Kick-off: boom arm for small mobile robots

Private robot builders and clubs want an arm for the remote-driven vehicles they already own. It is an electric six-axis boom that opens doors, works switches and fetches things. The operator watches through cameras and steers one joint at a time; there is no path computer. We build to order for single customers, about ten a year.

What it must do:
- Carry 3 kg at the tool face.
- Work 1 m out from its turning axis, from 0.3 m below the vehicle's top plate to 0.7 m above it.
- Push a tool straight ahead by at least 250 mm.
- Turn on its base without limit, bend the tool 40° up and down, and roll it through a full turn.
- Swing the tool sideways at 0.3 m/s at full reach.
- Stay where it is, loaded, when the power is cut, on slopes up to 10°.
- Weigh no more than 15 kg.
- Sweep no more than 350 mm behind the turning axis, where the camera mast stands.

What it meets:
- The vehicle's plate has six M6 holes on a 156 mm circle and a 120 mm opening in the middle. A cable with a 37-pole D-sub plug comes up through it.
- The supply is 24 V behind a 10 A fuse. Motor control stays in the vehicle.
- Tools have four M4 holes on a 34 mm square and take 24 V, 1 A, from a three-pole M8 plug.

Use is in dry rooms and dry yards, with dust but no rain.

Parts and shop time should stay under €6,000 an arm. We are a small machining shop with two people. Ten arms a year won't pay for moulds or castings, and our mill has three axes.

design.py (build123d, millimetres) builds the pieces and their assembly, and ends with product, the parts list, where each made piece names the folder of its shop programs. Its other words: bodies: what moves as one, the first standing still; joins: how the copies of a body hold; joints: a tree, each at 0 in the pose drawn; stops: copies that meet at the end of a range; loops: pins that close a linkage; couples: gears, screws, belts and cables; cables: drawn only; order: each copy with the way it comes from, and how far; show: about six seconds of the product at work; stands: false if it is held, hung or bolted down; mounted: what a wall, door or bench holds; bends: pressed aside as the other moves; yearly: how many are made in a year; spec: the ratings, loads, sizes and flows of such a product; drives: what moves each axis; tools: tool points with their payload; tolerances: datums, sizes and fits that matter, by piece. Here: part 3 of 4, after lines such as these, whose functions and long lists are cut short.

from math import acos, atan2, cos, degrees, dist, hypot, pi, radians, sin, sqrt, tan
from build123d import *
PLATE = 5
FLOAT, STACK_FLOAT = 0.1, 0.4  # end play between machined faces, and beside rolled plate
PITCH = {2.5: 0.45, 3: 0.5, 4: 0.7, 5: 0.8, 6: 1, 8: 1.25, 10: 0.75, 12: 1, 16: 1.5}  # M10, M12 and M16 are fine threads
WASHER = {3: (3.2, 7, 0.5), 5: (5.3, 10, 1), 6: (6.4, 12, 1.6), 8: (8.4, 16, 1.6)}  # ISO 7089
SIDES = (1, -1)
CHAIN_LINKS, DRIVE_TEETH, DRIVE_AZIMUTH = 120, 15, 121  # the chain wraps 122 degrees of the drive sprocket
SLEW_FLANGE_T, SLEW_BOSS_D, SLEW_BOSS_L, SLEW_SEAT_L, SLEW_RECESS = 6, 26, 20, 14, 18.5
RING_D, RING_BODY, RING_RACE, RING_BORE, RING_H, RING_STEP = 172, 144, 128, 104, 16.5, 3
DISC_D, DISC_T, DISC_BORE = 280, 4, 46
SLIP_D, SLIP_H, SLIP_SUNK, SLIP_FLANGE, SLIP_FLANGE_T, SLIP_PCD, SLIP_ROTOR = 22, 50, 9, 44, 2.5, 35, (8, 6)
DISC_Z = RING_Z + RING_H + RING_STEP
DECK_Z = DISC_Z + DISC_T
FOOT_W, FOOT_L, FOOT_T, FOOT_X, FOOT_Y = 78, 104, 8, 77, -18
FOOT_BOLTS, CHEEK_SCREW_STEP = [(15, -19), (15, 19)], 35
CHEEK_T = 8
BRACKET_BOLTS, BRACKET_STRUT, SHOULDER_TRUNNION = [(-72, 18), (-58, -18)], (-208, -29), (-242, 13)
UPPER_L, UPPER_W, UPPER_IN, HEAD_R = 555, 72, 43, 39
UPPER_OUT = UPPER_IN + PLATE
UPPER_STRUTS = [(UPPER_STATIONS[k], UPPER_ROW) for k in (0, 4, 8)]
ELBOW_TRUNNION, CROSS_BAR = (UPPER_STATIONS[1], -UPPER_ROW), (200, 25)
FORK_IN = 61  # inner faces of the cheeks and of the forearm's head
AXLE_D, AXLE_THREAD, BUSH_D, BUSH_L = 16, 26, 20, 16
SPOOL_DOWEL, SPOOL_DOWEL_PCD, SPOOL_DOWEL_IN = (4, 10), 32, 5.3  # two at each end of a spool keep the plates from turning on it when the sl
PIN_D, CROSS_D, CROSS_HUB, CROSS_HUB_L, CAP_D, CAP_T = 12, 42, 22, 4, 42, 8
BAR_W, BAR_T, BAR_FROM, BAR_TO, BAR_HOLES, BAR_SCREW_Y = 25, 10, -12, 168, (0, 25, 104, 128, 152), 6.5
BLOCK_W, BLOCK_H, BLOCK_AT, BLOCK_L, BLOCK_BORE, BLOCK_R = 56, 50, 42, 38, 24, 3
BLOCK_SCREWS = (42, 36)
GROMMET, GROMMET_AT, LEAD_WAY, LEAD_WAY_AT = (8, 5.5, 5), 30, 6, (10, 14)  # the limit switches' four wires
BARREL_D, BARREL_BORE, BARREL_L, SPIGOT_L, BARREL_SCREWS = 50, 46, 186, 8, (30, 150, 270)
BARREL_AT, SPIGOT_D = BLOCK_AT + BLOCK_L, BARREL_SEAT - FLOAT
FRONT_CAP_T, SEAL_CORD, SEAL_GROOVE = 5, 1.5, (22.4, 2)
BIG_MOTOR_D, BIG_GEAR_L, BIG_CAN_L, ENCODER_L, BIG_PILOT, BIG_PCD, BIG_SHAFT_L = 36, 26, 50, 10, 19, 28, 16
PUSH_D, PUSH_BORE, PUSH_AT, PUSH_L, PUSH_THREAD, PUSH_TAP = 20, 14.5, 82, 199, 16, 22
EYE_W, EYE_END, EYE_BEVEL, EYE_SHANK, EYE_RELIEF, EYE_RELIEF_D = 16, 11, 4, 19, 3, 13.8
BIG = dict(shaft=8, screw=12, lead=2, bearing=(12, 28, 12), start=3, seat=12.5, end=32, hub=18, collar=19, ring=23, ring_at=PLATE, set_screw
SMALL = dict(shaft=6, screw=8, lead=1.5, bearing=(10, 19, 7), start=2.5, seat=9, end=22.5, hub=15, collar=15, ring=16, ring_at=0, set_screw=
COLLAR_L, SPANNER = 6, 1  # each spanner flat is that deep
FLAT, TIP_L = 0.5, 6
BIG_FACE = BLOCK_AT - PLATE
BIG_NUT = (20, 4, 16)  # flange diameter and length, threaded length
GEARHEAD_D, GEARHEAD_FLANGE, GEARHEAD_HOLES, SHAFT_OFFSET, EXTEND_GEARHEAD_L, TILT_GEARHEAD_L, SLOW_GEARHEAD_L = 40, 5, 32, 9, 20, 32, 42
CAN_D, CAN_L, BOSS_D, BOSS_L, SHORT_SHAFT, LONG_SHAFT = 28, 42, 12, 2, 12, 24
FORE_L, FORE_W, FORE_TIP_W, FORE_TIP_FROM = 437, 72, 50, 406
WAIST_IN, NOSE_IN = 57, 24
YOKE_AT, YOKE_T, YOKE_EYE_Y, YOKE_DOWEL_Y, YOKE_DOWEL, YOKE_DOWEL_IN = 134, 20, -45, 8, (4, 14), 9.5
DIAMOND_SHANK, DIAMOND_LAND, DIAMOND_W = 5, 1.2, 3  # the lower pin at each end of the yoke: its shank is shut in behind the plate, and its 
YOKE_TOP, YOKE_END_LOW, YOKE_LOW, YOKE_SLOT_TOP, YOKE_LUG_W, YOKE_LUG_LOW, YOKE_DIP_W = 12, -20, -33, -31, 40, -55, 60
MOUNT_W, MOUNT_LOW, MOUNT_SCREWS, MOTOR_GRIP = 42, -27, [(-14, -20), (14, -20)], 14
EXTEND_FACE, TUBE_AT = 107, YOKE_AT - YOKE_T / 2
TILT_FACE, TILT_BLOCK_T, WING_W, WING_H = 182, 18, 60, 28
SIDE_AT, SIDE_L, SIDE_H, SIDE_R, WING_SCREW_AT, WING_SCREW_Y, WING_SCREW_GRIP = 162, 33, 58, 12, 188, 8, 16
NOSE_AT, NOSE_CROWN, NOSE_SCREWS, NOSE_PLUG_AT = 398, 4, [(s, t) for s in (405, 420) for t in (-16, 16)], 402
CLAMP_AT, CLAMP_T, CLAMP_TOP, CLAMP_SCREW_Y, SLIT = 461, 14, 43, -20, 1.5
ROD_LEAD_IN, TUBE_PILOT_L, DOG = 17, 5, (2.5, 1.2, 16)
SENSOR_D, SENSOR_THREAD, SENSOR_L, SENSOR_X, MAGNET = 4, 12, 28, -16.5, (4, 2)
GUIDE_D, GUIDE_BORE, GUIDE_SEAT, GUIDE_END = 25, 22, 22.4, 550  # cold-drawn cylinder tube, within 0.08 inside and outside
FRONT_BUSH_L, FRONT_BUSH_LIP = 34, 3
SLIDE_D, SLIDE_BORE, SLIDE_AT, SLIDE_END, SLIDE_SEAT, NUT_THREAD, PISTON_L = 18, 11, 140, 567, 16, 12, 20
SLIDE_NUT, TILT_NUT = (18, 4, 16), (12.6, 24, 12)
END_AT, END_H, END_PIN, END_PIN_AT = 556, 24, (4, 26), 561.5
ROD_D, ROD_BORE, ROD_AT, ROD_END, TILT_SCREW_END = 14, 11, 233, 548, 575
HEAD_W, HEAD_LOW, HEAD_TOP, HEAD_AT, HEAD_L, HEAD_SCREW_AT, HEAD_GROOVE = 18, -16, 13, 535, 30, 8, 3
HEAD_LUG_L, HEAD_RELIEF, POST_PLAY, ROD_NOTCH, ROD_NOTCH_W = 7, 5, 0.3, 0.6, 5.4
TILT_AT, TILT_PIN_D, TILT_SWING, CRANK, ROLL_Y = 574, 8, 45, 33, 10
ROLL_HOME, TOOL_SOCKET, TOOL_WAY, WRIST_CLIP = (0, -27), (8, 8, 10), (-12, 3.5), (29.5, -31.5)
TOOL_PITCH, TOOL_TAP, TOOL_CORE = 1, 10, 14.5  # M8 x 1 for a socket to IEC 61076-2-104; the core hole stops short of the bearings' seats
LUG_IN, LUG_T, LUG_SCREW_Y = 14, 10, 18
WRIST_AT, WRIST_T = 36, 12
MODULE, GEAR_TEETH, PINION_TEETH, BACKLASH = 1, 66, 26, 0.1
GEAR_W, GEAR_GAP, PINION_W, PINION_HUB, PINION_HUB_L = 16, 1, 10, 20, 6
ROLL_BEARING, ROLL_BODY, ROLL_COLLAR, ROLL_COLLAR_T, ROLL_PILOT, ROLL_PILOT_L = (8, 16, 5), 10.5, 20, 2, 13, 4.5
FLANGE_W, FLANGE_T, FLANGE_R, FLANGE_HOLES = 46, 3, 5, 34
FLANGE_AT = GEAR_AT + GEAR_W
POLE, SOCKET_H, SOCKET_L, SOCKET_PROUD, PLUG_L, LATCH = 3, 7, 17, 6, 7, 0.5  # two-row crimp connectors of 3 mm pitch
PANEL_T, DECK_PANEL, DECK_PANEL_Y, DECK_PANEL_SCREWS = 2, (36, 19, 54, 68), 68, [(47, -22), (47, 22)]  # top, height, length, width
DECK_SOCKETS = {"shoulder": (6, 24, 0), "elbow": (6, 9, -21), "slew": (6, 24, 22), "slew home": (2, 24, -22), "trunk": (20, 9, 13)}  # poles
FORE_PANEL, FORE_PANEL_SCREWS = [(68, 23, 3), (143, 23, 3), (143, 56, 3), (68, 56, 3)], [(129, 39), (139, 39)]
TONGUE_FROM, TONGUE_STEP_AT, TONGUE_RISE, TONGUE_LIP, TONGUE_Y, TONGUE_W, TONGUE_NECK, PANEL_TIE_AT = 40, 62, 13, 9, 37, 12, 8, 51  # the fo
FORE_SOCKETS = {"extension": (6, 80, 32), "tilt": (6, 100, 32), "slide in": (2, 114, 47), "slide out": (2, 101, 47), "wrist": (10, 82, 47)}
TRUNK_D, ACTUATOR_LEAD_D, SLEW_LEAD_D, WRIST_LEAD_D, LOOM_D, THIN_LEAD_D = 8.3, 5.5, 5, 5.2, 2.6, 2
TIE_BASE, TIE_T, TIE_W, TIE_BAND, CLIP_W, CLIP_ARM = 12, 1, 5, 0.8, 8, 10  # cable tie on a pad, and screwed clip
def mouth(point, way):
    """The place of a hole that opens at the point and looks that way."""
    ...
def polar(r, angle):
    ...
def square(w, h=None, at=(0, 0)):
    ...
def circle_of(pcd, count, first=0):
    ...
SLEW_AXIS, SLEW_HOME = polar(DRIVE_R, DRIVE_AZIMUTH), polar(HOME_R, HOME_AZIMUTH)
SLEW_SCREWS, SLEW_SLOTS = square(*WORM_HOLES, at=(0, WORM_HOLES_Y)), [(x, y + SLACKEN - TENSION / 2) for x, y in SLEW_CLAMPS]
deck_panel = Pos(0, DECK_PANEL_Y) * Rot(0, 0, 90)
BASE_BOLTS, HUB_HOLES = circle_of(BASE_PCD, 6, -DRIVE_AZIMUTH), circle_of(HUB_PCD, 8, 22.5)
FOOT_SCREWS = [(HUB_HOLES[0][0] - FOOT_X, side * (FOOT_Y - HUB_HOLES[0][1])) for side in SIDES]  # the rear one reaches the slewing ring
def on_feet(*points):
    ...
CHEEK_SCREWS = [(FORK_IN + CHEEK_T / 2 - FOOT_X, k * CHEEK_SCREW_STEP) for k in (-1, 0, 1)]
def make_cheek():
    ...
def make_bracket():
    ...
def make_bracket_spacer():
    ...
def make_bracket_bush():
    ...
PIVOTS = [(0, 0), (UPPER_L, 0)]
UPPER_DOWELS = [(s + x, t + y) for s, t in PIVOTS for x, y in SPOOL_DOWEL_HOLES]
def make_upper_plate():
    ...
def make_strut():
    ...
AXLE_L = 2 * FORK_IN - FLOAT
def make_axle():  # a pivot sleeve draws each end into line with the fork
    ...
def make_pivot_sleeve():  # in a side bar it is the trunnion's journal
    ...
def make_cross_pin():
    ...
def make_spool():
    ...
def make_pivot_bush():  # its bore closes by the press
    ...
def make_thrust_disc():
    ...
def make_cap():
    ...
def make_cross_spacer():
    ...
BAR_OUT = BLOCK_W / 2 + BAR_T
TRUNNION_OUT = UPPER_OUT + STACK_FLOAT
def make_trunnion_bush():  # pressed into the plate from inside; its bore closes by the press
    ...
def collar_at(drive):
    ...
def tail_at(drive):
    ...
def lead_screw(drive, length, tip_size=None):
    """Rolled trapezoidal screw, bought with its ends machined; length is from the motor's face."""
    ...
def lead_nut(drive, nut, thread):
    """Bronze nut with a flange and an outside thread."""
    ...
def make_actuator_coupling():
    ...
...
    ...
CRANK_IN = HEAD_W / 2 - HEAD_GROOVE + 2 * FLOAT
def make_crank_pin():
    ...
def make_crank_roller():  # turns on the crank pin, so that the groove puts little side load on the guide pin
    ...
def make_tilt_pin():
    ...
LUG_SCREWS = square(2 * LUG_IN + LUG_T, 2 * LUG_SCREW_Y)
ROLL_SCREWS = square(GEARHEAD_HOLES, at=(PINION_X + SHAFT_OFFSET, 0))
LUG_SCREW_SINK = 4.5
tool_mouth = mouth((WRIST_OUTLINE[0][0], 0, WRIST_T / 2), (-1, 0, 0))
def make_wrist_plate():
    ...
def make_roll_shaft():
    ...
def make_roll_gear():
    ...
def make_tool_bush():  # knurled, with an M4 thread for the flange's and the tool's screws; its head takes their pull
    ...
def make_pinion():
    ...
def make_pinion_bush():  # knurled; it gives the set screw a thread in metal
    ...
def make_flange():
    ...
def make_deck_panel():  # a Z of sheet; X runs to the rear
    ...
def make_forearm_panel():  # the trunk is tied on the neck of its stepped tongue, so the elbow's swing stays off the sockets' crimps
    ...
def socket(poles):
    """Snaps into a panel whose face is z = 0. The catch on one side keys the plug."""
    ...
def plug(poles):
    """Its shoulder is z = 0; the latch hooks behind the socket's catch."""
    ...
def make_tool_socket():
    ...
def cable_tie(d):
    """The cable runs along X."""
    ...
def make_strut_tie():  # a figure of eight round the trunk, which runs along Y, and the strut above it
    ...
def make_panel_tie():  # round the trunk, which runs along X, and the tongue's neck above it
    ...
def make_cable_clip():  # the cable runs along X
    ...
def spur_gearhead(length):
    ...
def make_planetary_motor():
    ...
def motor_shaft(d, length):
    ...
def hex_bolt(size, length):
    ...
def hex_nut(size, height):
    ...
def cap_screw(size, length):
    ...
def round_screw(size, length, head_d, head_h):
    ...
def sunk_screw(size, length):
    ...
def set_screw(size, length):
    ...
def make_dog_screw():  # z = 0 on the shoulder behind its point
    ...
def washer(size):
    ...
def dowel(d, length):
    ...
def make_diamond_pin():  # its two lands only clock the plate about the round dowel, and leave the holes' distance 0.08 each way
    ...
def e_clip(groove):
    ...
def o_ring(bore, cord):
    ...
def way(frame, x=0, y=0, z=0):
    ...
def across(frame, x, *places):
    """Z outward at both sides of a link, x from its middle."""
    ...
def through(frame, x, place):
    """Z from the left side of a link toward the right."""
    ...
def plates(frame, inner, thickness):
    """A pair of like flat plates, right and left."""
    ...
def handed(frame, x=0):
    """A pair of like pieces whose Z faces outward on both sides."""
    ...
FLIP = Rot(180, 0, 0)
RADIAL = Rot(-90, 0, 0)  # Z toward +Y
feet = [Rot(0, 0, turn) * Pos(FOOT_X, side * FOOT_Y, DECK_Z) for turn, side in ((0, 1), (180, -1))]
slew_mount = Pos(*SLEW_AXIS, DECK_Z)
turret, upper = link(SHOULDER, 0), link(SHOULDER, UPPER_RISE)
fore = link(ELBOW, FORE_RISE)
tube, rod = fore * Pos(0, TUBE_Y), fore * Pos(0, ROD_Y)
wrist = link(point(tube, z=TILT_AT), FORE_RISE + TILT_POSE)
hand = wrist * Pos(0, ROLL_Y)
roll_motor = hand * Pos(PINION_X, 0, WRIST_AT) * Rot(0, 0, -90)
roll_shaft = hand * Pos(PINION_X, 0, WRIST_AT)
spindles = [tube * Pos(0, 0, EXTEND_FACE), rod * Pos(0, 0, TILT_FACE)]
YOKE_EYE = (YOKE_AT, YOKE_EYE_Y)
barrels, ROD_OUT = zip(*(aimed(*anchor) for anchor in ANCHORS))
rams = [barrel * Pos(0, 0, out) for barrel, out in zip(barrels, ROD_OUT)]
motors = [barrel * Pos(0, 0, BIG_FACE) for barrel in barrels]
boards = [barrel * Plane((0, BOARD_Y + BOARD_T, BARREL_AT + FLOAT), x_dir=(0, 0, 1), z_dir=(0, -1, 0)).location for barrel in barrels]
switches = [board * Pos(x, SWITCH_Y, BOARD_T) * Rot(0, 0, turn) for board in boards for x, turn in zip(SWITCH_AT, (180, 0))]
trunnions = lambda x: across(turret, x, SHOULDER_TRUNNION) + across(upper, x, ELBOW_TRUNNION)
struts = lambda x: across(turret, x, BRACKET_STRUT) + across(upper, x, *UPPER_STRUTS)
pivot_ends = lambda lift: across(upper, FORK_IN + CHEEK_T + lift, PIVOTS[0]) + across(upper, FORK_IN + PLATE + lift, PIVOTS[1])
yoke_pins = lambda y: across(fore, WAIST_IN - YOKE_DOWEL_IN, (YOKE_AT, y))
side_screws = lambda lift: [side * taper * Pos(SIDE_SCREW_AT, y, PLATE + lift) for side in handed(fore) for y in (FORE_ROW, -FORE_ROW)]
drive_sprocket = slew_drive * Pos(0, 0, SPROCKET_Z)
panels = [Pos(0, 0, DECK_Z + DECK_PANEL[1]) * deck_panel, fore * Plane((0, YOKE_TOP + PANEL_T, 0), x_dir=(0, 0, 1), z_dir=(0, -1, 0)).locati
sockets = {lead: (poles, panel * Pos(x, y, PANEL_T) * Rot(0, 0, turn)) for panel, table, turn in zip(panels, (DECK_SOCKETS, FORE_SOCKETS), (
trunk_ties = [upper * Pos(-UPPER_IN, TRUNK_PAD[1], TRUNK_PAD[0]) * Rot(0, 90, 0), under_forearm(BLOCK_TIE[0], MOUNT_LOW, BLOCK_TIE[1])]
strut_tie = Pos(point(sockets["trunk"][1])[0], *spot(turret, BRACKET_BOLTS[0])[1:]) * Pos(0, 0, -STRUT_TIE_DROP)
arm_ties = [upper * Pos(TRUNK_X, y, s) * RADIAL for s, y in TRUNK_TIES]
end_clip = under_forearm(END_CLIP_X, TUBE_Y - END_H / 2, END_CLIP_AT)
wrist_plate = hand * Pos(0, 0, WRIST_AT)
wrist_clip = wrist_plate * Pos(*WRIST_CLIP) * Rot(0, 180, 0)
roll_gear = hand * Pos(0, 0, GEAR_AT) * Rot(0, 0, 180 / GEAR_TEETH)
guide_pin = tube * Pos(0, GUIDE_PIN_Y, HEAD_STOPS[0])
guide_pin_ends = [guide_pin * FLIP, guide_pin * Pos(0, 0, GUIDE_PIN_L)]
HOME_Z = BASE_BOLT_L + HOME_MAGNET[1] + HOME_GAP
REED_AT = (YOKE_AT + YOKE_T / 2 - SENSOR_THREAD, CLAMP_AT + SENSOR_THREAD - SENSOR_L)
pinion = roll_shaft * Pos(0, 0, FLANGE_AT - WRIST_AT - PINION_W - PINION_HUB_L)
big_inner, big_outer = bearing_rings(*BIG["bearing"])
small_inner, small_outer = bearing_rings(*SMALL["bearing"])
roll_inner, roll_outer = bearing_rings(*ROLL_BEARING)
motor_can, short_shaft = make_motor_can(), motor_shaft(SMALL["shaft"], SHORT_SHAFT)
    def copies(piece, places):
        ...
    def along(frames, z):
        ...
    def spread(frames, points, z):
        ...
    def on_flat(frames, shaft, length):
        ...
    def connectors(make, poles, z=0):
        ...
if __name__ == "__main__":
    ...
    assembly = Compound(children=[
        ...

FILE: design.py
        *copies(hex_nut(8, 6.8), spread(feet, FOOT_BOLTS, -DISC_T - 6.8)),  # Foot nut
        *copies(sunk_screw(5, 20), [place * FLIP for place in spread([Pos()], on_feet(FOOT_SCREWS[0]), DISC_Z)]),  # Foot screw
        *copies(cap_screw(5, 20), spread([Pos()], on_feet(FOOT_SCREWS[1]), DECK_Z + FOOT_T)),  # Ring screw
        *copies(make_cheek(), plates(turret, FORK_IN, CHEEK_T)),  # Cheek
        *copies(sunk_screw(5, 20), [place * FLIP for place in spread(feet, CHEEK_SCREWS, 0)]),  # Cheek screw
        *copies(make_bracket(), plates(turret, UPPER_IN, PLATE)),  # Bracket
        *copies(make_bracket_spacer(), across(turret, UPPER_OUT + FLOAT / 2, *BRACKET_BOLTS)),  # Bracket spacer
        *copies(make_bracket_bush(), [place * FLIP for place in across(turret, FORK_IN + CHEEK_T + WASHER[6][2], *BRACKET_BOLTS)]),  # Bracket bush
        *copies(hex_bolt(6, 40), across(turret, FORK_IN + CHEEK_T + WASHER[6][2], *BRACKET_BOLTS)),  # Bracket bolt
        *copies(make_strut(), [through(turret, UPPER_IN, p) for p in (BRACKET_STRUT, *BRACKET_BOLTS)] + [through(upper, UPPER_IN, p) for p in UPPER_STRUTS]),  # Strut
        *copies(washer(6), struts(UPPER_OUT)),  # Strut washer
        *copies(hex_bolt(6, 20), struts(UPPER_OUT + WASHER[6][2])),  # Strut bolt

        *copies(make_upper_plate(), plates(upper, UPPER_IN, PLATE)),  # Upper plate
        *copies(make_spool(), [through(upper, UPPER_OUT, p) for p in PIVOTS]),  # Spool
        *copies(dowel(*SPOOL_DOWEL), across(upper, UPPER_IN - SPOOL_DOWEL_IN, *UPPER_DOWELS)),  # Spool dowel
        *copies(make_pivot_bush(), across(upper, UPPER_OUT - BUSH_L, *PIVOTS) + along([slew_mount], SLEW_SEAT_L - SLEW_BOSS_L - BUSH_L)),  # Pivot bush
        *copies(make_axle(), [through(upper, AXLE_L / 2, p) for p in PIVOTS]),  # Axle
        *copies(make_thrust_disc(), across(upper, UPPER_OUT + STACK_FLOAT, *PIVOTS)),  # Thrust disc
        *copies(make_pivot_sleeve(), [place * FLIP for place in pivot_ends(WASHER[8][2]) + trunnions(TRUNNION_OUT + WASHER[8][2])]),  # Pivot sleeve
        *copies(hex_bolt(8, 30), pivot_ends(WASHER[8][2])),  # Axle bolt
        through(upper, UPPER_OUT, CROSS_BAR) * make_cross_pin(),  # Cross pin-1
        *copies(make_cross_spacer(), across(upper, EYE_W / 2 + FLOAT, CROSS_BAR)),  # Cross spacer
        *copies(make_cap(), across(upper, UPPER_OUT, CROSS_BAR) + across(fore, WAIST_IN + PLATE, (YOKE_AT, 0))),  # Cap
        *copies(hex_bolt(6, 20), across(upper, UPPER_OUT + CAP_T, CROSS_BAR)),  # Cross pin bolt
        *copies(make_trunnion_bush(), trunnions(BAR_OUT + FLOAT)),  # Trunnion bush
        *copies(hex_bolt(8, 25), trunnions(TRUNNION_OUT + WASHER[8][2])),  # Trunnion bolt

        *copies(make_planetary_motor(), motors),  # Actuator motor
        *copies(motor_shaft(BIG["shaft"], BIG_SHAFT_L), motors),  # Actuator shaft
        *copies(make_motor_plate(), motors),  # Motor plate
        *copies(make_grommet(), [barrel * mouth((LEAD_WAY_AT[0], BLOCK_H / 2 + 1, BLOCK_AT + GROMMET_AT), (0, -1, 0)) for barrel in barrels]),  # Grommet
        *copies(sunk_screw(3, 10), spread(motors, circle_of(BIG_PCD, 4, 45), PLATE)),  # Actuator motor screw
        *copies(make_actuator_coupling(), along(motors, BIG["start"])),  # Actuator coupling
        *copies(set_screw(*BIG["set_screw"]), on_flat(along(motors, BIG["set_at"]), BIG["shaft"], BIG["set_screw"][1])),  # Actuator set screw
        *copies(make_actuator_ring(), along(motors, BIG["ring_at"])),  # Actuator ring
        *copies(big_inner, along(motors, BIG["seat"])),  # Actuator bearing inner
        *copies(big_outer, along(motors, BIG["seat"])),  # Actuator bearing outer
        *copies(make_actuator_collar(), along(motors, collar_at(BIG))),  # Actuator collar
        *copies(lead_screw(BIG, ACTUATOR_TIP_AT - BIG_FACE, 4), along(motors, tail_at(BIG))),  # Actuator screw
        *copies(make_actuator_tip(), along(barrels, ACTUATOR_TIP_AT)),  # Actuator tip
        *copies(sunk_screw(4, 14), along(barrels, ACTUATOR_TIP_AT + TIP_L)),  # Actuator tip screw
        *copies(make_drive_block(), along(barrels, BLOCK_AT)),  # Drive block
        *copies(cap_screw(4, 14), [place * FLIP for place in spread(motors, square(*BLOCK_SCREWS), 0)]),  # Motor plate screw
        *copies(lead_nut(BIG, BIG_NUT, PUSH_THREAD), along(rams, PUSH_AT - BIG_NUT[1])),  # Actuator nut
        *copies(make_push_tube(), along(rams, PUSH_AT)),  # Push tube
        *copies(make_carrier(), along(rams, PUSH_AT + FLOAT)),  # Carrier
        *copies(make_carrier_rod(), spread(barrels, [CARRIER_ROD], BARREL_AT + (BARREL_L - CARRIER_ROD_L) / 2)),  # Carrier rod
        *copies(make_rod_eye(), along(rams, PUSH_AT + PUSH_L - EYE_SHANK)),  # Rod eye
        *copies(make_switch_board(), boards),  # Switch board
        *copies(make_switch(), switches),  # Limit switch
        *copies(make_switch_lever(), switches),  # Switch lever
        *copies(make_barrel(), along(barrels, BARREL_AT)),  # Barrel
        *copies(make_front_cap(), along(barrels, BARREL_AT + BARREL_L - SPIGOT_L)),  # Front cap
        *copies(o_ring(PUSH_D, SEAL_CORD), along(barrels, BARREL_AT + BARREL_L + FRONT_CAP_T / 2)),  # Rod seal
        *copies(round_screw(3, 8, 5.7, 1.65), [barrel * m for barrel in barrels for z in (SPIGOT_L / 2, BARREL_L - SPIGOT_L / 2) for m in barrel_mouths(BARREL_AT + z)]),  # Barrel screw
        *copies(make_side_bar(), [place for barrel in barrels for place in handed(barrel, BLOCK_W / 2)]),  # Side bar
        *copies(cap_screw(5, 14), [place for barrel in barrels for place in across(barrel, BAR_OUT - 5, (BAR_SCREW_AT, BAR_SCREW_Y), (BAR_SCREW_AT, -BAR_SCREW_Y))]),  # Side bar screw

        *copies(make_forearm_plate(), handed(fore)),  # Forearm plate
        fore * Pos(0, 0, YOKE_AT - YOKE_T / 2) * make_yoke(),  # Yoke-1
        *copies(dowel(*YOKE_DOWEL), yoke_pins(YOKE_DOWEL_Y)),  # Yoke dowel
        *copies(make_diamond_pin(), yoke_pins(-YOKE_DOWEL_Y)),  # Diamond pin
        *copies(hex_bolt(6, 25), across(fore, WAIST_IN + PLATE + CAP_T, (YOKE_AT, 0))),  # Yoke bolt
        through(fore, YOKE_LUG_W / 2 + PIN_HEAD_T, YOKE_EYE) * make_yoke_pin(),  # Yoke pin-1
        through(fore, -YOKE_LUG_W / 2 - FLOAT, YOKE_EYE) * Rot(0, 0, 90) * e_clip(YOKE_CLIP),  # Yoke clip-1
        fore * Pos(0, 0, EXTEND_FACE) * make_motor_mount(),  # Motor mount-1
        *copies(cap_screw(5, 25), [place * FLIP for place in spread([fore], MOUNT_SCREWS, EXTEND_FACE)]),  # Mount screw
        fore * Pos(0, 0, TILT_FACE) * make_tilt_block(),  # Tilt block-1
        tube * dog_mouth(0) * make_dog_screw(),  # Dog screw-1
        spindles[0] * spur_gearhead(EXTEND_GEARHEAD_L),  # Extension gearhead-1
        spindles[0] * Pos(0, 0, -EXTEND_GEARHEAD_L) * motor_can,  # Extension motor-1
        spindles[0] * short_shaft,  # Extension shaft-1
        spindles[1] * spur_gearhead(TILT_GEARHEAD_L),  # Tilt gearhead-1
        spindles[1] * Pos(0, 0, -TILT_GEARHEAD_L) * motor_can,  # Tilt motor-1
        spindles[1] * short_shaft,  # Tilt shaft-1
        *copies(cap_screw(3, 20), spread(spindles, square(GEARHEAD_HOLES, at=(0, SHAFT_OFFSET)), MOTOR_GRIP)),  # Spindle motor screw
        *copies(make_spindle_coupling(), along(spindles, SMALL["start"])),  # Spindle coupling
        *copies(set_screw(*SMALL["set_screw"]), on_flat(along(spindles, SMALL["set_at"]), SMALL["shaft"], SMALL["set_screw"][1])),  # Spindle set screw
        *copies(make_spindle_ring(), spindles),  # Spindle ring
        *copies(small_inner, along(spindles, SMALL["seat"])),  # Spindle bearing inner
        *copies(small_outer, along(spindles, SMALL["seat"])),  # Spindle bearing outer
        *copies(make_spindle_collar(), along(spindles, collar_at(SMALL))),  # Spindle collar
        spindles[0] * Pos(0, 0, tail_at(SMALL)) * lead_screw(SMALL, SLIDE_TIP_AT - EXTEND_FACE, 3),  # Extension screw-1
        spindles[1] * Pos(0, 0, tail_at(SMALL)) * lead_screw(SMALL, TILT_SCREW_END - TILT_FACE),  # Tilt screw-1
        tube * Pos(0, 0, SLIDE_TIP_AT) * make_spindle_tip(),  # Spindle tip-1
        tube * Pos(0, 0, SLIDE_TIP_AT + TIP_L) * sunk_screw(3, 14),  # Spindle tip screw-1
        *copies(make_side_piece(), handed(fore)),  # Side piece
        *copies(cap_screw(4, 25), across(fore, WING_W / 2 + WING_SCREW_GRIP, (WING_SCREW_AT, WING_SCREW_Y), (WING_SCREW_AT, -WING_SCREW_Y))),  # Side piece screw
        fore * Pos(NOSE_IN, 0, 0) * Rot(0, -90, 0) * make_nose_block(),  # Nose block-1
        fore * Pos(0, FORE_W / 2 + NOSE_CROWN, NOSE_PLUG_AT) * RADIAL * set_screw(4, 3),  # Nose set screw-1
        *copies(washer(5), side_screws(0) + across(fore, NOSE_IN + PLATE, *NOSE_SCREWS)),  # Forearm washer
        *copies(hex_bolt(5, 16), side_screws(WASHER[5][2]) + across(fore, NOSE_IN + PLATE + WASHER[5][2], *NOSE_SCREWS)),  # Forearm bolt
        fore * Pos(0, 0, CLAMP_AT) * make_clamp_block(),  # Clamp block-1
        *copies(cap_screw(4, 35), [through(fore, 4 - MOUNT_W / 2, (s, CLAMP_SCREW_Y)) for s in (TILT_FACE + TILT_BLOCK_T / 2, CLAMP_AT + CLAMP_T / 2)]),  # Clamp screw
        *copies(make_reed_switch(), [tube * Pos(SENSOR_X, 0, REED_AT[0]), tube * Pos(SENSOR_X, 0, REED_AT[1] + SENSOR_L) * FLIP, Pos(*SLEW_HOME, HOME_Z), wrist_plate * Pos(*ROLL_HOME, WRIST_T) * FLIP]),  # Reed switch
        tube * Pos(0, 0, TUBE_AT) * make_guide_tube(),  # Guide tube-1
        tube * Pos(0, 0, GUIDE_END - FRONT_BUSH_L) * make_front_bush(),  # Front bush-1
        tube * Plane((0, -KEY_BACK, KEY_AT), x_dir=(0, 0, 1), z_dir=(0, 1, 0)).location * make_slide_key(),  # Slide key-1
        *copies(round_screw(3, 5, 5.7, 1.65), [tube * m for m in key_mouths(0)]),  # Key screw
        tube * Pos(0, 0, SLIDE_AT - SLIDE_NUT[1]) * lead_nut(SMALL, SLIDE_NUT, NUT_THREAD),  # Extension nut-1
        tube * Pos(0, 0, SLIDE_AT) * make_slide_tube(),  # Slide tube-1
        tube * Pos(0, 0, SLIDE_AT) * Rot(0, 0, 90) * make_piston(),  # Piston-1
        *copies(dowel(*MAGNET), [tube * Pos(-MAGNET_X - FLOAT, 0, MAGNET_AT) * Rot(0, -90, 0), roll_gear * Pos(*ROLL_HOME)]),  # Magnet
        tube * Pos(0, 0, TILT_AT) * Rot(0, -90, 0) * make_tube_end(),  # Tube end-1
        through(tube, END_PIN[1] / 2, (END_PIN_AT, 0)) * dowel(*END_PIN),  # Tube end pin-1
        guide_pin * make_guide_pin(),  # Guide pin-1
        *copies(washer(3), guide_pin_ends),  # Stop washer
        *copies(round_screw(3, 5, 5.7, 1.65), along(guide_pin_ends, WASHER[3][2])),  # Stop screw
        rod * Pos(0, 0, ROD_AT - TILT_NUT[1]) * lead_nut(SMALL, TILT_NUT, NUT_THREAD),  # Tilt nut-1
        rod * Pos(0, 0, ROD_AT) * make_tilt_rod(),  # Tilt rod-1
        rod * Pos(0, 0, HEAD_AT) * make_tilt_head(),  # Tilt head-1
        rod * Pos(0, ROD_D / 2 - ROD_NOTCH + 5, HEAD_AT + HEAD_SCREW_AT) * RADIAL * set_screw(5, 5),  # Head set screw-1

        through(wrist, LUG_IN + LUG_T + PIN_HEAD_T, (0, 0)) * make_tilt_pin(),  # Tilt pin-1
        through(wrist, -LUG_IN - LUG_T - FLOAT, (0, 0)) * e_clip(TILT_CLIP),  # Tilt clip-1
        plates(wrist, LUG_IN, LUG_T)[0] * make_lug(),  # Lug-1
        plates(wrist, LUG_IN, LUG_T)[1] * make_left_lug(),  # Left lug-1

        *copies(make_crank_pin(), across(wrist, CRANK_IN, (0, CRANK))),  # Crank pin
        *copies(make_crank_roller(), across(wrist, CRANK_IN, (0, CRANK))),  # Crank roller
        wrist_plate * make_wrist_plate(),  # Wrist plate-1
        *copies(cap_screw(4, 20), spread([hand], LUG_SCREWS, WRIST_AT + WRIST_T - LUG_SCREW_SINK)),  # Lug screw
        roll_motor * spur_gearhead(SLOW_GEARHEAD_L),  # Roll gearhead-1
        roll_motor * Pos(0, 0, -SLOW_GEARHEAD_L) * motor_can,  # Roll motor-1
        roll_shaft * motor_shaft(SMALL["shaft"], LONG_SHAFT),  # Roll motor shaft-1
        *copies(round_screw(3, 16, 5.6, 2.4), spread([hand], ROLL_SCREWS, WRIST_AT + WRIST_T)),  # Roll motor screw
        pinion * make_pinion(),  # Pinion-1
        pinion * make_pinion_bush(),  # Pinion bush-1
        *copies(set_screw(3, 6), on_flat(along([pinion], PINION_HUB_L / 2), SMALL["shaft"], 6)),  # Pinion set screw
        *copies(roll_inner, [hand * Pos(0, 0, z) for z in (WRIST_AT, WRIST_AT + WRIST_T - ROLL_BEARING[2])]),  # Roll bearing inner
        *copies(roll_outer, [hand * Pos(0, 0, z) for z in (WRIST_AT, WRIST_AT + WRIST_T - ROLL_BEARING[2])]),  # Roll bearing outer
        hand * Pos(0, 0, WRIST_AT) * make_roll_shaft(),  # Roll shaft-1
        hand * Pos(0, 0, WRIST_AT) * FLIP * washer(5),  # Roll shaft washer-1
        hand * Pos(0, 0, WRIST_AT - WASHER[5][2]) * FLIP * round_screw(5, 10, 9.5, 2.75),  # Roll shaft screw-1
        roll_gear * make_roll_gear(),  # Roll gear-1
        *copies(make_tool_bush(), spread([roll_gear], square(FLANGE_HOLES), 0)),  # Tool bush
        hand * Pos(0, 0, FLANGE_AT) * Rot(0, 0, 180 / GEAR_TEETH) * make_flange(),  # Flange-1
        *copies(round_screw(4, 14, 8, 3.1), spread([hand * Rot(0, 0, 180 / GEAR_TEETH)], square(FLANGE_HOLES), FLANGE_AT + FLANGE_T)),  # Flange screw

        panels[0] * make_deck_panel(),  # Deck panel-1
        panels[1] * make_forearm_panel(),  # Forearm panel-1
        *copies(round_screw(3, 8, 5.6, 2.4), [*spread([deck_panel], DECK_PANEL_SCREWS, DECK_Z + PANEL_T), *[place * FLIP for place in spread(panels[1:], FORE_PANEL_SCREWS, 0)], *spread([wrist_clip, end_clip], [(0, CLIP_ARM)], 2 * TIE_T)]),  # Harness screw
        *connectors(socket, 2),  # Switch socket
        *connectors(socket, 6),  # Motor socket
        *connectors(socket, 10),  # Wrist socket
        *connectors(socket, 20),  # Trunk socket
        *connectors(plug, 2, SOCKET_PROUD),  # Switch plug
        *connectors(plug, 6, SOCKET_PROUD),  # Motor plug
        *connectors(plug, 10, SOCKET_PROUD),  # Wrist plug
        *connectors(plug, 20, SOCKET_PROUD),  # Trunk plug
        wrist_plate * tool_mouth * make_tool_socket(),  # Tool socket-1
        *copies(cable_tie(TRUNK_D), trunk_ties),  # Trunk tie
        *copies(make_strut_tie(), [strut_tie, *arm_ties]),  # Strut tie
        panels[1] * Pos(PANEL_TIE_AT, TONGUE_Y, -TONGUE_RISE - TRUNK_D / 2) * make_panel_tie(),  # Panel tie-1
        *copies(make_cable_clip(), [wrist_clip, end_clip]),  # Cable clip
    ])


# ---------------------------------------------------------------- the product

BLACK, CREAM, BLACK_POM = "#161616 paint", "#e6dfc0 plastic", "#141414 plastic"
AL, AL_SHEET, POM, STEEL, BRONZE = "aluminium 6061-T6", "aluminium 5052-H32", "acetal (POM)", "free-cutting steel 11SMnPb30", "phosphor bronze"
MADE = {
    (AL, BLACK): ["Foot", "Cheek", "Bracket", "Bracket spacer", "Strut", "Upper plate", "Spool", "Cap", "Slew mount", "Yoke", "Motor mount", "Tilt block"],
    (AL_SHEET, BLACK): ["Forearm plate", "Deck panel", "Forearm panel"],
    (AL, "#8f98a3 paint"): ["Disc"],
    (AL, "aluminium"): ["Motor plate", "Drive block", "Side bar", "Actuator ring", "Spindle ring", "Slide tube", "Tube end"],
    ("aluminium 7075-T6", "aluminium"): ["Axle", "Tilt head"],
    ("aluminium 6063-T6", "#d2d2cc paint"): ["Barrel"],
    ("mild steel S235", "zinc steel"): ["Sprocket"],
    (STEEL, "blackened steel"): ["Drive sprocket", "Actuator coupling", "Actuator collar", "Spindle coupling", "Crank pin", "Tool bush"],
    (STEEL, "zinc steel"): ["Spindle collar"],
    ("steel C45", "blackened steel"): ["Cross pin", "Yoke pin", "Guide pin"],
    ("steel C45", "zinc steel"): ["Bracket bush", "Pivot sleeve"],
    ("stainless steel 303", "stainless steel"): ["Tilt pin", "Roll shaft", "Carrier rod"],
    ("stainless steel 304", "stainless steel"): ["Push tube", "Guide tube", "Tilt rod", "Flange"],
    (BRONZE, "bronze"): ["Trunnion bush", "Front bush", "Slide key", "Crank roller"],
    ("brass C360", "brass"): ["Rod eye", "Pinion bush"],
    (POM, BLACK_POM): ["Pivot bush", "Thrust disc", "Cross spacer", "Nose block", "Clamp block", "Front cap"],
    (POM, CREAM): ["Side piece", "Lug", "Left lug", "Wrist plate", "Roll gear", "Pinion", "Carrier", "Piston", "Actuator tip", "Spindle tip"],
    ("FR4", "green"): ["Switch board"],
}
STANDARD = {
    "ISO4762 M6x30": ["Base bolt"], "ISO4762 M5x12": ["Disc screw"], "ISO4762 M5x14": ["Side bar screw"], "ISO4762 M5x20": ["Ring screw", "Tension screw"], "ISO4762 M5x25": ["Mount screw"],
    "ISO4762 M4x14": ["Motor plate screw"], "ISO4762 M4x20": ["Lug screw"], "ISO4762 M4x25": ["Side piece screw"], "ISO4762 M4x35": ["Clamp screw"], "ISO4762 M3x20": ["Spindle motor screw"],
    "ISO4017 M8x30": ["Axle bolt"], "ISO4017 M8x25": ["Foot bolt", "Trunnion bolt"], "ISO4017 M6x40": ["Bracket bolt"], "ISO4017 M6x25": ["Yoke bolt"],
    "ISO4017 M6x20": ["Strut bolt", "Cross pin bolt"], "ISO4017 M5x16": ["Forearm bolt"],
    "ISO7045 M2.5x5": ["Slip ring screw"], "ISO7045 M3x8": ["Harness screw"], "ISO7045 M3x16": ["Roll motor screw"], "ISO7045 M4x14": ["Flange screw"],
    "ISO7380 M3x5": ["Key screw", "Stop screw"], "ISO7380 M3x8": ["Barrel screw"], "ISO7380 M5x10": ["Roll shaft screw"],
    "ISO10642 M5x20": ["Cheek screw", "Foot screw"], "ISO10642 M4x14": ["Actuator tip screw"], "ISO10642 M4x12": ["Slew motor screw"], "ISO10642 M3x14": ["Spindle tip screw"], "ISO10642 M3x10": ["Actuator motor screw"],
    "ISO4026 M5x5": ["Head set screw", "Sprocket set screw"], "ISO4026 M4x5": ["Actuator set screw"], "ISO4026 M4x3": ["Nose set screw"], "ISO4026 M3x4": ["Spindle set screw"], "ISO4026 M3x6": ["Pinion set screw"],
    "ISO4032 M6": ["Base nut"], "ISO4032 M8": ["Foot nut"], "ISO7040 M5": ["Lock nut"],
    "ISO7089 M8": ["Foot washer"], "ISO7089 M6": ["Strut washer"], "ISO7089 M5": ["Forearm washer", "Tension washer", "Roll shaft washer"], "ISO7089 M3": ["Stop washer"],
    "ISO2338 4x10": ["Spool dowel"], "ISO2338 4x14": ["Yoke dowel"], "ISO2338 4x26": ["Tube end pin"],
    "DIN6799 9": ["Yoke clip"], "DIN6799 6": ["Tilt clip"], "ORING 20x1.5": ["Rod seal"], "MAGNET 4x2": ["Magnet"], "MAGNET 6x3": ["Home magnet"],
    "BEARING 688": ["Roll bearing inner", "Roll bearing outer"],
}
PLAIN = ("ISO2338", "ISO4026")  # dowels and set screws aren't plated


def threads(size, points, z0, z1, male=False, pitch=None):
    return [{"male": male, "d": size, "pitch": pitch or PITCH[size], "from": [x, y, z0], "to": [x, y, z1]} for x, y in points]


def unit(name, material, finish, grams, **more):
    return {"bought": name, "material": material, "finish": finish, "grams": grams, **more}


def gearmotor(name, gearhead, motor, shaft, finish="#15161a paint"):
    holes = threads(3, square(GEARHEAD_HOLES, at=(0, SHAFT_OFFSET)), 0, -GEARHEAD_FLANGE)
    return {gearhead: unit(name, "zinc", finish, 85, threads=holes), motor: unit(name, "steel", "chrome", 80), shaft: unit(name, "steel", "steel", 6)}


def screw_set(screw, nut, drive, length, tip, sizes, thread, grams):
    end, (tail, tail_l) = length - tail_at(drive), drive["tail"]
    name = f"lead screw Tr{drive['screw']}x{drive['lead']} x {end:g} with bronze nut, ends machined"
    return {screw: unit(name, "steel", "steel", grams[0], threads=threads(tail, [(0, 0)], 0, tail_l, male=True) + (threads(tip, [(0, 0)], end, end - 10) if tip else [])),
            nut: unit(name, "bronze", "bronze", grams[1], threads=threads(thread, [(0, 0)], sizes[1], sizes[1] + sizes[2], male=True))}


def thrust_bearing(name, series, drive, grams):
    bought = f"double-row angular contact ball bearing {series}, " + " x ".join(map(str, drive["bearing"])) + ", sealed"
    return {f"{name} bearing {ring}": unit(bought, "steel", "steel", share) for ring, share in zip(("inner", "outer"), grams)}


def connector(name, poles):
    kind = f"{poles} poles of 5 A, two rows at {POLE} mm"
    return {f"{name} socket": unit(f"keyed snap-in panel socket, {kind}", "PA6", "black plastic", 0.5 + poles / 4), f"{name} plug": unit(f"keyed plug with latch, {kind}", "PA6", "black plastic", 0.3 + poles / 5)}


SLEWING_RING = f"flanged ball slewing ring {RING_BORE} x {RING_D} x {RING_H + RING_STEP}, aluminium rings with wire races, sealed"
SLIP_RING = f"capsule slip ring {SLIP_D} mm, 36 ways of 2 A"
WORM_GEAR = "DC motor 24 V 1.5 A with Hall encoder and self-locking worm gear, 290:1, 20 rpm, 4 Nm"
PLANETARY = "DC motor 24 V 2.1 A with Hall encoder and planetary gear 36 mm, 27:1, 200 rpm, 1.5 Nm"
SNAP_SWITCH = "subminiature surface-mount limit switch with hinge lever, normally closed, 3 A"
pieces = {
    **{name: {"folder": name.lower().replace(" ", "_"), "material": material, "finish": finish} for (material, finish), names in MADE.items() for name in names},
    **{name: {"bought": standard, **({"finish": "zinc steel"} if standard[:3] == "ISO" and standard[:7] not in PLAIN else {})} for standard, names in STANDARD.items() for name in names},
    "Fixed ring": unit(SLEWING_RING, "aluminium", "#202020 paint", 330),
    "Turning ring": unit(SLEWING_RING, "aluminium", "aluminium", 240, threads=threads(5, HUB_HOLES, RING_H, RING_H - 12)),
    "Slip ring stator": unit(SLIP_RING, "ABS", "black plastic", 45),
    "Slip ring rotor": unit(SLIP_RING, "ABS", "black plastic", 5),
    "Chain": unit(f"roller chain ISO 606 04-1, {CHAIN_LINKS} links with a connecting link", "steel", "steel", 84),
    "Slew gearhead": unit(WORM_GEAR, "zinc", "zinc steel", 150, threads=threads(4, SLEW_SCREWS, 0, -8)),
    "Slew motor": unit(WORM_GEAR, "steel", "zinc steel", 200),
    "Slew shaft": unit(WORM_GEAR, "steel", "steel", 9),
    **gearmotor("DC motor 24 V 0.8 A with Hall encoder and spur gear 40 mm, 13:1, 550 rpm, 0.21 Nm", "Extension gearhead", "Extension motor", "Extension shaft"),
    **gearmotor("DC motor 24 V 0.8 A with Hall encoder and spur gear 40 mm, 11:1, 650 rpm, 0.18 Nm", "Tilt gearhead", "Tilt motor", "Tilt shaft", "zinc steel"),
    **gearmotor("DC motor 24 V 0.5 A with Hall encoder and spur gear 40 mm, 200:1, 30 rpm, 1.2 Nm", "Roll gearhead", "Roll motor", "Roll motor shaft"),
    "Actuator motor": unit(PLANETARY, "steel", "zinc steel", 385, threads=threads(3, circle_of(BIG_PCD, 4, 45), 0, -7)),
    "Actuator shaft": unit(PLANETARY, "steel", "steel", 10),
    **screw_set("Actuator screw", "Actuator nut", BIG, ACTUATOR_TIP_AT - BIG_FACE, 4, BIG_NUT, PUSH_THREAD, (130, 22)),
    **screw_set("Extension screw", "Extension nut", SMALL, SLIDE_TIP_AT - EXTEND_FACE, 3, SLIDE_NUT, NUT_THREAD, (105, 15)),
    **screw_set("Tilt screw", "Tilt nut", SMALL, TILT_SCREW_END - TILT_FACE, None, TILT_NUT, NUT_THREAD, (115, 22)),
    **thrust_bearing("Actuator", 3001, BIG, (12, 19)), **thrust_bearing("Spindle", 3800, SMALL, (3, 5)),
    "Dog screw": unit(f"dog point set screw ISO 4028 M4 x {DOG[2]}", "steel", "steel", 1.1, threads=threads(4, [(0, 0)], 0, DOG[2] - DOG[1], male=True)),
    "Diamond pin": unit(f"diamond locating pin, head {YOKE_DOWEL[0]}, shank {DIAMOND_SHANK}, {YOKE_DOWEL[1]} long, hardened and ground", "steel", "steel", 1.7),
    "Limit switch": unit(SNAP_SWITCH, "PBT-GF30", "black plastic", 0.6),
    "Switch lever": unit(SNAP_SWITCH, "stainless spring steel 301", "steel", 0.06, flexible=True),
    "Reed switch": unit("reed switch in a threaded M4 barrel, 24 V 0.1 A", "ABS", "black plastic", 1, threads=threads(SENSOR_D, [(0, 0)], 0, SENSOR_THREAD, male=True)),
    "Base socket": unit("D-sub panel socket, 37 poles of 5 A", "steel", "zinc steel", 16),
    "Screw lock": unit("D-sub screw lock, M3 stud", "brass", "nickel", 0.8, threads=threads(3, [(0, 0)], 0, -5, male=True)),
    "Tool socket": unit("keyed M8 panel socket, 3 poles of 3 A", "brass", "nickel", 3, threads=threads(TOOL_SOCKET[0], [(0, 0)], 0, -TOOL_SOCKET[1], male=True, pitch=TOOL_PITCH)),
    **connector("Switch", 2), **connector("Motor", 6), **connector("Wrist", 10), **connector("Trunk", 20),
    "Grommet": unit(f"sleeve grommet {GROMMET[0]} x {GROMMET[1]}", "rubber", "black rubber", 0.3),
    "Trunk tie": unit("cable tie on a self-adhesive pad 12 x 12", "PA6", "black plastic", 0.3),
    "Strut tie": unit("cable tie 5 x 120", "PA6", "black plastic", 0.5),
    "Panel tie": unit("cable tie 5 x 120", "PA6", "black plastic", 0.5),
    "Cable clip": unit("P-clip for a 5 mm cable", "PA6", "black plastic", 0.4),
}
pieces["Tilt nut"]["finish"] = "nickel"
pieces["Barrel screw"]["finish"] = "blackened steel"
pieces["Push tube"]["threads"] = threads(PUSH_THREAD, [(0, 0)], 0, PUSH_TAP) + threads(PUSH_THREAD, [(0, 0)], PUSH_L, PUSH_L - PUSH_TAP)
pieces["Rod eye"]["threads"] = threads(PUSH_THREAD, [(0, 0)], 0, EYE_SHANK - EYE_RELIEF, male=True)
for name, drive in (("Actuator", BIG), ("Spindle", SMALL)):
    pieces[f"{name} coupling"]["threads"] = threads(drive["bearing"][0], [(0, 0)], drive["end"] - drive["start"], collar_at(drive) - drive["start"], male=True)
    pieces[f"{name} collar"]["threads"] = threads(drive["bearing"][0], [(0, 0)], 0, COLLAR_L)


def c(name, *numbers):
    """Copies of a piece; the first if no number is given."""
    return [f"{name}-{n}" for n in numbers or [1]]


def run(name, first, last):
    return c(name, *range(first, last + 1))


def each(k, *names, count=1):
    """The copies that belong to the k-th of several like units."""
    return [copy for name in names for copy in run(name, (k - 1) * count + 1, k * count)]


def put(copies, frame=Pos(), z=0, x=0, y=0):
    """A step of assembly: the copies come from that far along the frame's axes."""
    travel = hypot(x, y, z)
    return {"put": copies, "from": [v / travel for v in way(frame, x, y, z)], "travel": travel} if travel else {"put": copies}


def sideways(name, first, last, travel):
    """Copies that stand in pairs, right and left."""
    return [put(c(name, *range(first + k, last + 1, 2)), x=side * travel) for k, side in enumerate(SIDES)]


def actuator_steps(k):
    f, name = barrels[k - 1], f"actuator {k}"
    screws = [put(c("Barrel screw", 6 * k - 5 + n, 6 * k - 2 + n), f, 0, *polar(15, a)) for n, a in enumerate(BARREL_SCREWS)]
    return {"group": name, "steps": [
        put(each(k, "Actuator motor", "Actuator shaft")), put(each(k, "Motor plate"), f, 25), put(each(k, "Actuator motor screw", count=4), f, 25),
        put(each(k, "Actuator coupling"), f, 20), put(each(k, "Actuator set screw"), f, y=30), put(each(k, "Actuator ring"), f, 30),
        put(each(k, "Actuator bearing inner", "Actuator bearing outer"), f, 25), put(each(k, "Actuator collar"), f, 15), put(each(k, "Actuator screw"), f, 20),
        put(each(k, "Drive block"), f, 220), put(each(k, "Motor plate screw", count=4), f, -100), put(each(k, "Grommet"), f, y=10),
        put(each(k, "Actuator nut"), f, 185), put(each(k, "Actuator tip"), f, 10), put(each(k, "Actuator tip screw"), f, 20),
        {"group": f"ram {k}", "steps": [put(each(k, "Push tube")), put(each(k, "Rod eye"), f, 25), put(each(k, "Carrier"), f, -30)]}, put([f"@ram {k}"], f, 190), put(each(k, "Carrier rod"), f, 260),
        {"group": f"strip {k}", "steps": [put(each(k, "Switch board")), *[put(each(n, "Limit switch", "Switch lever"), f, y=-15) for n in (2 * k - 1, 2 * k)]]}, put([f"@strip {k}"], f, y=30),
        put(each(k, "Barrel"), f, 360),
        {"group": f"gland {k}", "steps": [put(each(k, "Front cap")), put(each(k, "Rod seal"), f, 10)]}, put([f"@gland {k}"], f, 190), *screws,
        *sideways("Side bar", 2 * k - 1, 2 * k, 20), *sideways("Side bar screw", 4 * k - 3, 4 * k, 20)]}


def hung(k, plate, *between):
    """The k-th actuator between two plates, each with its bush; what stands between them goes onto the left one first."""
    right, left = [{"group": f"{plate} {n}", "steps": [put(c(plate, n)), put(c("Trunnion bush", 2 * k - 2 + n), x=-15 * side)]} for n, side in enumerate(SIDES, 1)]
    return [left, put([f"@{plate} 2"]), *between, actuator_steps(k), put([f"@actuator {k}"], x=100), put(c("Pivot sleeve", 2 * k + 4), x=-20), put(c("Trunnion bolt", 2 * k), x=-30),
            right, put([f"@{plate} 1"], x=20), put(c("Pivot sleeve", 2 * k + 3), x=20), put(c("Trunnion bolt", 2 * k - 1), x=30)]


def spindle_steps(k, name, block):
    return [put(each(1, f"{name} gearhead", f"{name} motor", f"{name} shaft")), put(each(k, "Spindle coupling"), fore, 15), put(each(k, "Spindle set screw"), fore, y=35),
            put(each(k, "Spindle ring"), fore, 25), put(each(k, "Spindle bearing inner", "Spindle bearing outer"), fore, 20), put(each(k, "Spindle collar"), fore, 15),
            put(c(f"{name} screw"), fore, 15), put(c(block), fore, 400), put(each(k, "Spindle motor screw", count=4), fore, 25), put(c(f"{name} nut"), fore, 370)]


def connectors_of(table, half):
    """The copies of the sockets, or of the plugs, on one panel."""
    kinds = {2: "Switch", 6: "Motor", 10: "Wrist", 20: "Trunk"}
    return [f"{kinds[poles]} {half}-{[other for other in sockets if sockets[other][0] == poles].index(lead) + 1}" for lead, (poles, *_) in table.items()]


order = [
    put(c("Sprocket")), put(each(1, "Slip ring stator", "Slip ring rotor"), z=20), put(run("Slip ring screw", 1, 3), z=55), put(c("Base socket"), z=-20), put(run("Screw lock", 1, 2), z=-15),
    put(each(1, "Fixed ring", "Turning ring"), z=55), put(run("Base bolt", 1, 6), z=45), put(run("Base nut", 1, 6), z=-20), put(c("Home magnet"), z=15),
    {"group": "deck", "steps": [
        put(c("Disc")),
        *[step for k in (1, 2) for step in ({"group": f"stand {k}", "steps": [put(c("Foot", k)), put(c("Cheek", k), z=20), put(each(k, "Cheek screw", count=3), z=-25)]}, put([f"@stand {k}"], z=20))],
        put(run("Foot washer", 1, 4), z=10), put(run("Foot bolt", 1, 4), z=30), put(run("Foot nut", 1, 4), z=-15), put(run("Foot screw", 1, 2), z=-25), put(run("Lock nut", 3, 4), z=15), put(c("Reed switch", 3), z=20),
        {"group": "deck panel", "steps": [put(c("Deck panel")), put(connectors_of(DECK_SOCKETS, "socket"), z=20)]}, put(["@deck panel"], z=20), put(run("Harness screw", 1, 2), z=30)]},
    put(["@deck"], z=60), put(run("Disc screw", 1, 4), z=35), put(run("Ring screw", 1, 2), z=110),
    {"group": "slew drive", "steps": [
        put(c("Slew mount")), put(c("Pivot bush", 5), z=-20), put(each(1, "Slew gearhead", "Slew motor", "Slew shaft"), z=35), put(run("Slew motor screw", 1, 4), z=-35),
        put(c("Drive sprocket"), z=-35), put(c("Sprocket set screw"), drive_sprocket, y=40)]},
    put(["@slew drive"], y=120), put(run("Tension washer", 1, 2), z=10), put(run("Tension screw", 1, 2), z=60), put(run("Lock nut", 1, 2), z=-15), {"put": c("Chain"), "in_place": "threaded"},
    {"group": "upper arm", "steps": [
        *hung(2, "Upper plate", put(c("Trunk tie"), x=15), put(run("Strut", 4, 6), x=100),
              *[step for k in (1, 2) for step in ({"group": f"pivot {k}", "steps": [put(c("Spool", k)), *sideways("Pivot bush", 2 * k - 1, 2 * k, 20)]}, put([f"@pivot {k}"], x=100))]),
        *sideways("Strut washer", 3, 8, 10), *sideways("Strut bolt", 3, 8, 25), *sideways("Spool dowel", 1, 8, 15), put(run("Axle", 1, 2), x=130), *sideways("Thrust disc", 1, 4, 20)]},
    put(["@upper arm"], upper, 150), *sideways("Pivot sleeve", 1, 2, 20), *sideways("Axle bolt", 1, 2, 35), *[put([copy], z=100) for copy in connectors_of(DECK_SOCKETS, "plug")[1:]],
    {"group": "shoulder drive", "steps": [*hung(1, "Bracket", put(run("Strut", 1, 3), x=100)), *sideways("Strut washer", 1, 2, 10), *sideways("Strut bolt", 1, 2, 25)]},
    {"put": ["@shoulder drive"], "path": [[0, 20, 12], [0, 80, 0], [0, 300, 200]]},
    *[step for n, side in enumerate(2 * SIDES, 1) for step in ({"put": c("Bracket spacer", n), "path": [[0, 35, 0], [0, 0, 100]]}, put(c("Bracket bush", n), x=30 * side))], *sideways("Bracket bolt", 1, 4, 45),
    put(run("Cross spacer", 1, 2), upper, y=50), put(c("Cross pin"), x=110), *sideways("Cap", 1, 2, 10), *sideways("Cross pin bolt", 1, 2, 25),
    {"put": connectors_of(DECK_SOCKETS, "plug")[:1], "path": [[0, 0, 10], [0, -7, 15], [150, 0, 0]]}, {"put": run("Strut tie", 1, 3), "in_place": "tied"},
    {"group": "forearm", "steps": [
        *spindle_steps(1, "Extension", "Motor mount"), put(c("Spindle tip"), fore, 10), put(c("Spindle tip screw"), fore, 20),
        {"group": "slide", "steps": [put(c("Slide tube")), put(c("Piston"), fore, -25), put(c("Magnet"), x=-10)]}, put(["@slide"], fore, 340),
        {"group": "yoke", "steps": [put(c("Yoke")), *sideways("Yoke dowel", 1, 2, 15), *sideways("Diamond pin", 1, 2, 15)]}, put(["@yoke"], fore, y=-50), put(run("Mount screw", 1, 2), fore, -70), put(c("Reed switch"), fore, 25),
        put(c("Guide tube"), fore, 450),
        {"group": "tilt drive", "steps": spindle_steps(2, "Tilt", "Tilt block")}, put(["@tilt drive"], fore, 480), put(c("Dog screw"), x=-25), put(c("Clamp screw"), x=45),
        put(c("Nose block"), fore, 180), put(c("Nose set screw"), fore, y=10),
        {"group": "clamp", "steps": [put(c("Clamp block")), put(c("Reed switch", 2), fore, -20)]}, put(["@clamp"], fore, 140), put(c("Clamp screw", 2), x=45),
        {"group": "keyed bush", "steps": [put(c("Front bush")), put(c("Slide key"), fore, y=-10)]}, put(["@keyed bush"], fore, 60), put(run("Key screw", 1, 2), fore, y=-15), put(c("Tilt rod"), fore, 370),
        {"group": "tube end", "steps": [
            put(c("Tube end")), put(c("Guide pin"), fore, -15), put(c("Tilt head"), fore, -45),
            *[put(c(name, n), fore, -12 * side) for n, side in enumerate(SIDES, 1) for name in ("Stop washer", "Stop screw")], put(c("Cable clip", 2), fore, y=-10), put(c("Harness screw", 6), fore, y=-15)]},
        put(["@tube end"], fore, 70), put(c("Tube end pin"), x=30), put(c("Head set screw"), fore, y=15), put(c("Trunk tie", 2), fore, y=-10),
        {"group": "forearm panel", "steps": [put(c("Forearm panel")), put(connectors_of(FORE_SOCKETS, "socket"), fore, y=-20)]}, put(["@forearm panel"], fore, y=50), put(run("Harness screw", 3, 4), fore, y=20),
        *sideways("Side piece", 1, 2, 35), *sideways("Side piece screw", 1, 4, 30), *sideways("Forearm plate", 1, 2, 50),
        *[put(each(k, name, count=2), side * taper, 20) for name in ("Forearm washer", "Forearm bolt") for k, side in enumerate(handed(fore), 1)],
        *sideways("Forearm washer", 5, 12, 10), *sideways("Forearm bolt", 5, 12, 20), *sideways("Cap", 3, 4, 10), *sideways("Yoke bolt", 1, 2, 30)]},
    put(["@forearm"], fore, y=120), *sideways("Pivot sleeve", 3, 4, 20), *sideways("Axle bolt", 3, 4, 35), put(c("Yoke pin"), x=-100), put(c("Yoke clip"), fore, y=-25),
    *[put([copy], fore, y=-80) for copy in connectors_of(FORE_SOCKETS, "plug")], {"put": c("Panel tie"), "in_place": "tied"},
    {"group": "wrist", "steps": [
        put(c("Wrist plate")), put(each(1, "Roll bearing inner", "Roll bearing outer"), wrist, -10), put(each(2, "Roll bearing inner", "Roll bearing outer"), wrist, 10),
        put(c("Reed switch", 4), wrist, -20), put(c("Tool socket"), x=-15), put(c("Cable clip"), wrist, -10), put(c("Harness screw", 5), wrist, -15),
        *[step for k, (side, lug) in enumerate(zip(SIDES, ("Lug", "Left lug")), 1)
          for step in ({"group": f"lug {k}", "steps": [put(c(lug)), put(c("Crank pin", k), x=-20 * side), put(c("Crank roller", k), x=-10 * side)]}, put([f"@lug {k}"], wrist, -40))],
        put(run("Lug screw", 1, 4), wrist, 25), put(each(1, "Roll gearhead", "Roll motor", "Roll motor shaft"), wrist, -30), put(run("Roll motor screw", 1, 4), wrist, 20),
        {"group": "pinion", "steps": [put(c("Pinion")), put(c("Pinion bush"), wrist, -20)]}, put(["@pinion"], wrist, 20), put(c("Pinion set screw"), wrist, y=35),
        {"group": "flange", "steps": [put(c("Roll gear")), put(run("Tool bush", 1, 4), wrist, -20), put(c("Magnet", 2), wrist, -10), put(c("Roll shaft"), wrist, 35), put(c("Flange"), wrist, 10), put(run("Flange screw", 1, 4), wrist, 20)]},
        put(["@flange"], wrist, 35), put(c("Roll shaft washer"), wrist, -15), put(c("Roll shaft screw"), wrist, -15)]},
    put(["@wrist"], fore, y=90), put(c("Tilt pin"), x=-60), put(c("Tilt clip"), wrist, 15),
]

ACTUATORS = {"shoulder": 1, "elbow": 2}
bodies = {
    "base": [],
    "turret": [*each(1, "Turning ring", "Slip ring rotor", "Disc", "Slew mount", "Slew gearhead", "Slew motor", "Axle", "Chain", "Deck panel", "Strut tie"), *c("Pivot bush", 5), *c("Reed switch", 3),
               *each(1, "Harness screw", "Tension screw", "Tension washer", "Foot", "Foot screw", "Ring screw", "Cheek", "Bracket", "Strut washer", "Strut bolt", "Thrust disc", "Pivot sleeve", "Axle bolt", "Trunnion bush", count=2),
               *each(1, "Disc screw", "Slew motor screw", "Foot washer", "Foot bolt", "Foot nut", "Lock nut", "Bracket spacer", "Bracket bush", "Bracket bolt", count=4), *run("Cheek screw", 1, 6), *run("Strut", 1, 3),
               *connectors_of(DECK_SOCKETS, "socket"), *connectors_of(DECK_SOCKETS, "plug")],
    "slew rotor": each(1, "Slew shaft", "Drive sprocket", "Sprocket set screw"),
    "upper arm": [*each(1, "Upper plate", "Spool", "Cross spacer", "Cap", "Cross pin bolt", count=2), *run("Pivot bush", 1, 4), *run("Strut", 4, 6), *run("Strut washer", 3, 8), *run("Strut bolt", 3, 8),
                  *run("Spool dowel", 1, 8), *run("Trunnion bush", 3, 4), *run("Strut tie", 2, 3), *each(1, "Trunk tie", "Cross pin")],
    "forearm": [*each(2, "Axle", "Trunk tie"), *each(2, "Harness screw", "Thrust disc", "Pivot sleeve", "Axle bolt", "Cap", count=2),
                *each(1, "Yoke", "Yoke pin", "Yoke clip", "Motor mount", "Tilt block", "Dog screw", "Extension gearhead", "Extension motor", "Tilt gearhead", "Tilt motor"),
                *each(1, "Nose block", "Nose set screw", "Clamp block", "Guide tube", "Front bush", "Slide key", "Forearm panel", "Panel tie"),
                *each(1, "Forearm plate", "Yoke bolt", "Mount screw", "Spindle ring", "Spindle bearing outer", "Side piece", "Clamp screw", "Reed switch", "Key screw", count=2),
                *run("Spindle motor screw", 1, 8), *run("Side piece screw", 1, 4), *each(1, "Yoke dowel", "Diamond pin", count=2), *each(1, "Forearm washer", "Forearm bolt", count=12),
                *connectors_of(FORE_SOCKETS, "socket"), *connectors_of(FORE_SOCKETS, "plug")],
    **{f"{name.lower()} spindle": [*each(k, "Spindle coupling", "Spindle set screw", "Spindle bearing inner", "Spindle collar"), *each(1, f"{name} shaft", f"{name} screw", *more)]
       for k, name, more in ((1, "Extension", ("Spindle tip", "Spindle tip screw")), (2, "Tilt", ()))},
    "slide": [*each(1, "Extension nut", "Slide tube", "Piston", "Magnet", "Tube end", "Tube end pin", "Guide pin"), *c("Cable clip", 2), *c("Harness screw", 6), *each(1, "Stop washer", "Stop screw", count=2)],
    "tilt rod": each(1, "Tilt nut", "Tilt rod", "Tilt head", "Head set screw"),
    "wrist": [*each(1, "Tilt pin", "Tilt clip", "Lug", "Left lug", "Wrist plate", "Roll gearhead", "Roll motor", "Tool socket", "Cable clip"), *c("Reed switch", 4), *c("Harness screw", 5),
              *each(1, "Crank pin", "Crank roller", "Roll bearing outer", count=2), *each(1, "Lug screw", "Roll motor screw", count=4)],
    "roll rotor": each(1, "Roll motor shaft", "Pinion", "Pinion bush", "Pinion set screw"),
    "flange": [*each(1, "Roll shaft", "Roll shaft washer", "Roll shaft screw", "Roll gear", "Flange"), *c("Magnet", 2), *run("Roll bearing inner", 1, 2), *run("Flange screw", 1, 4), *run("Tool bush", 1, 4)],
}
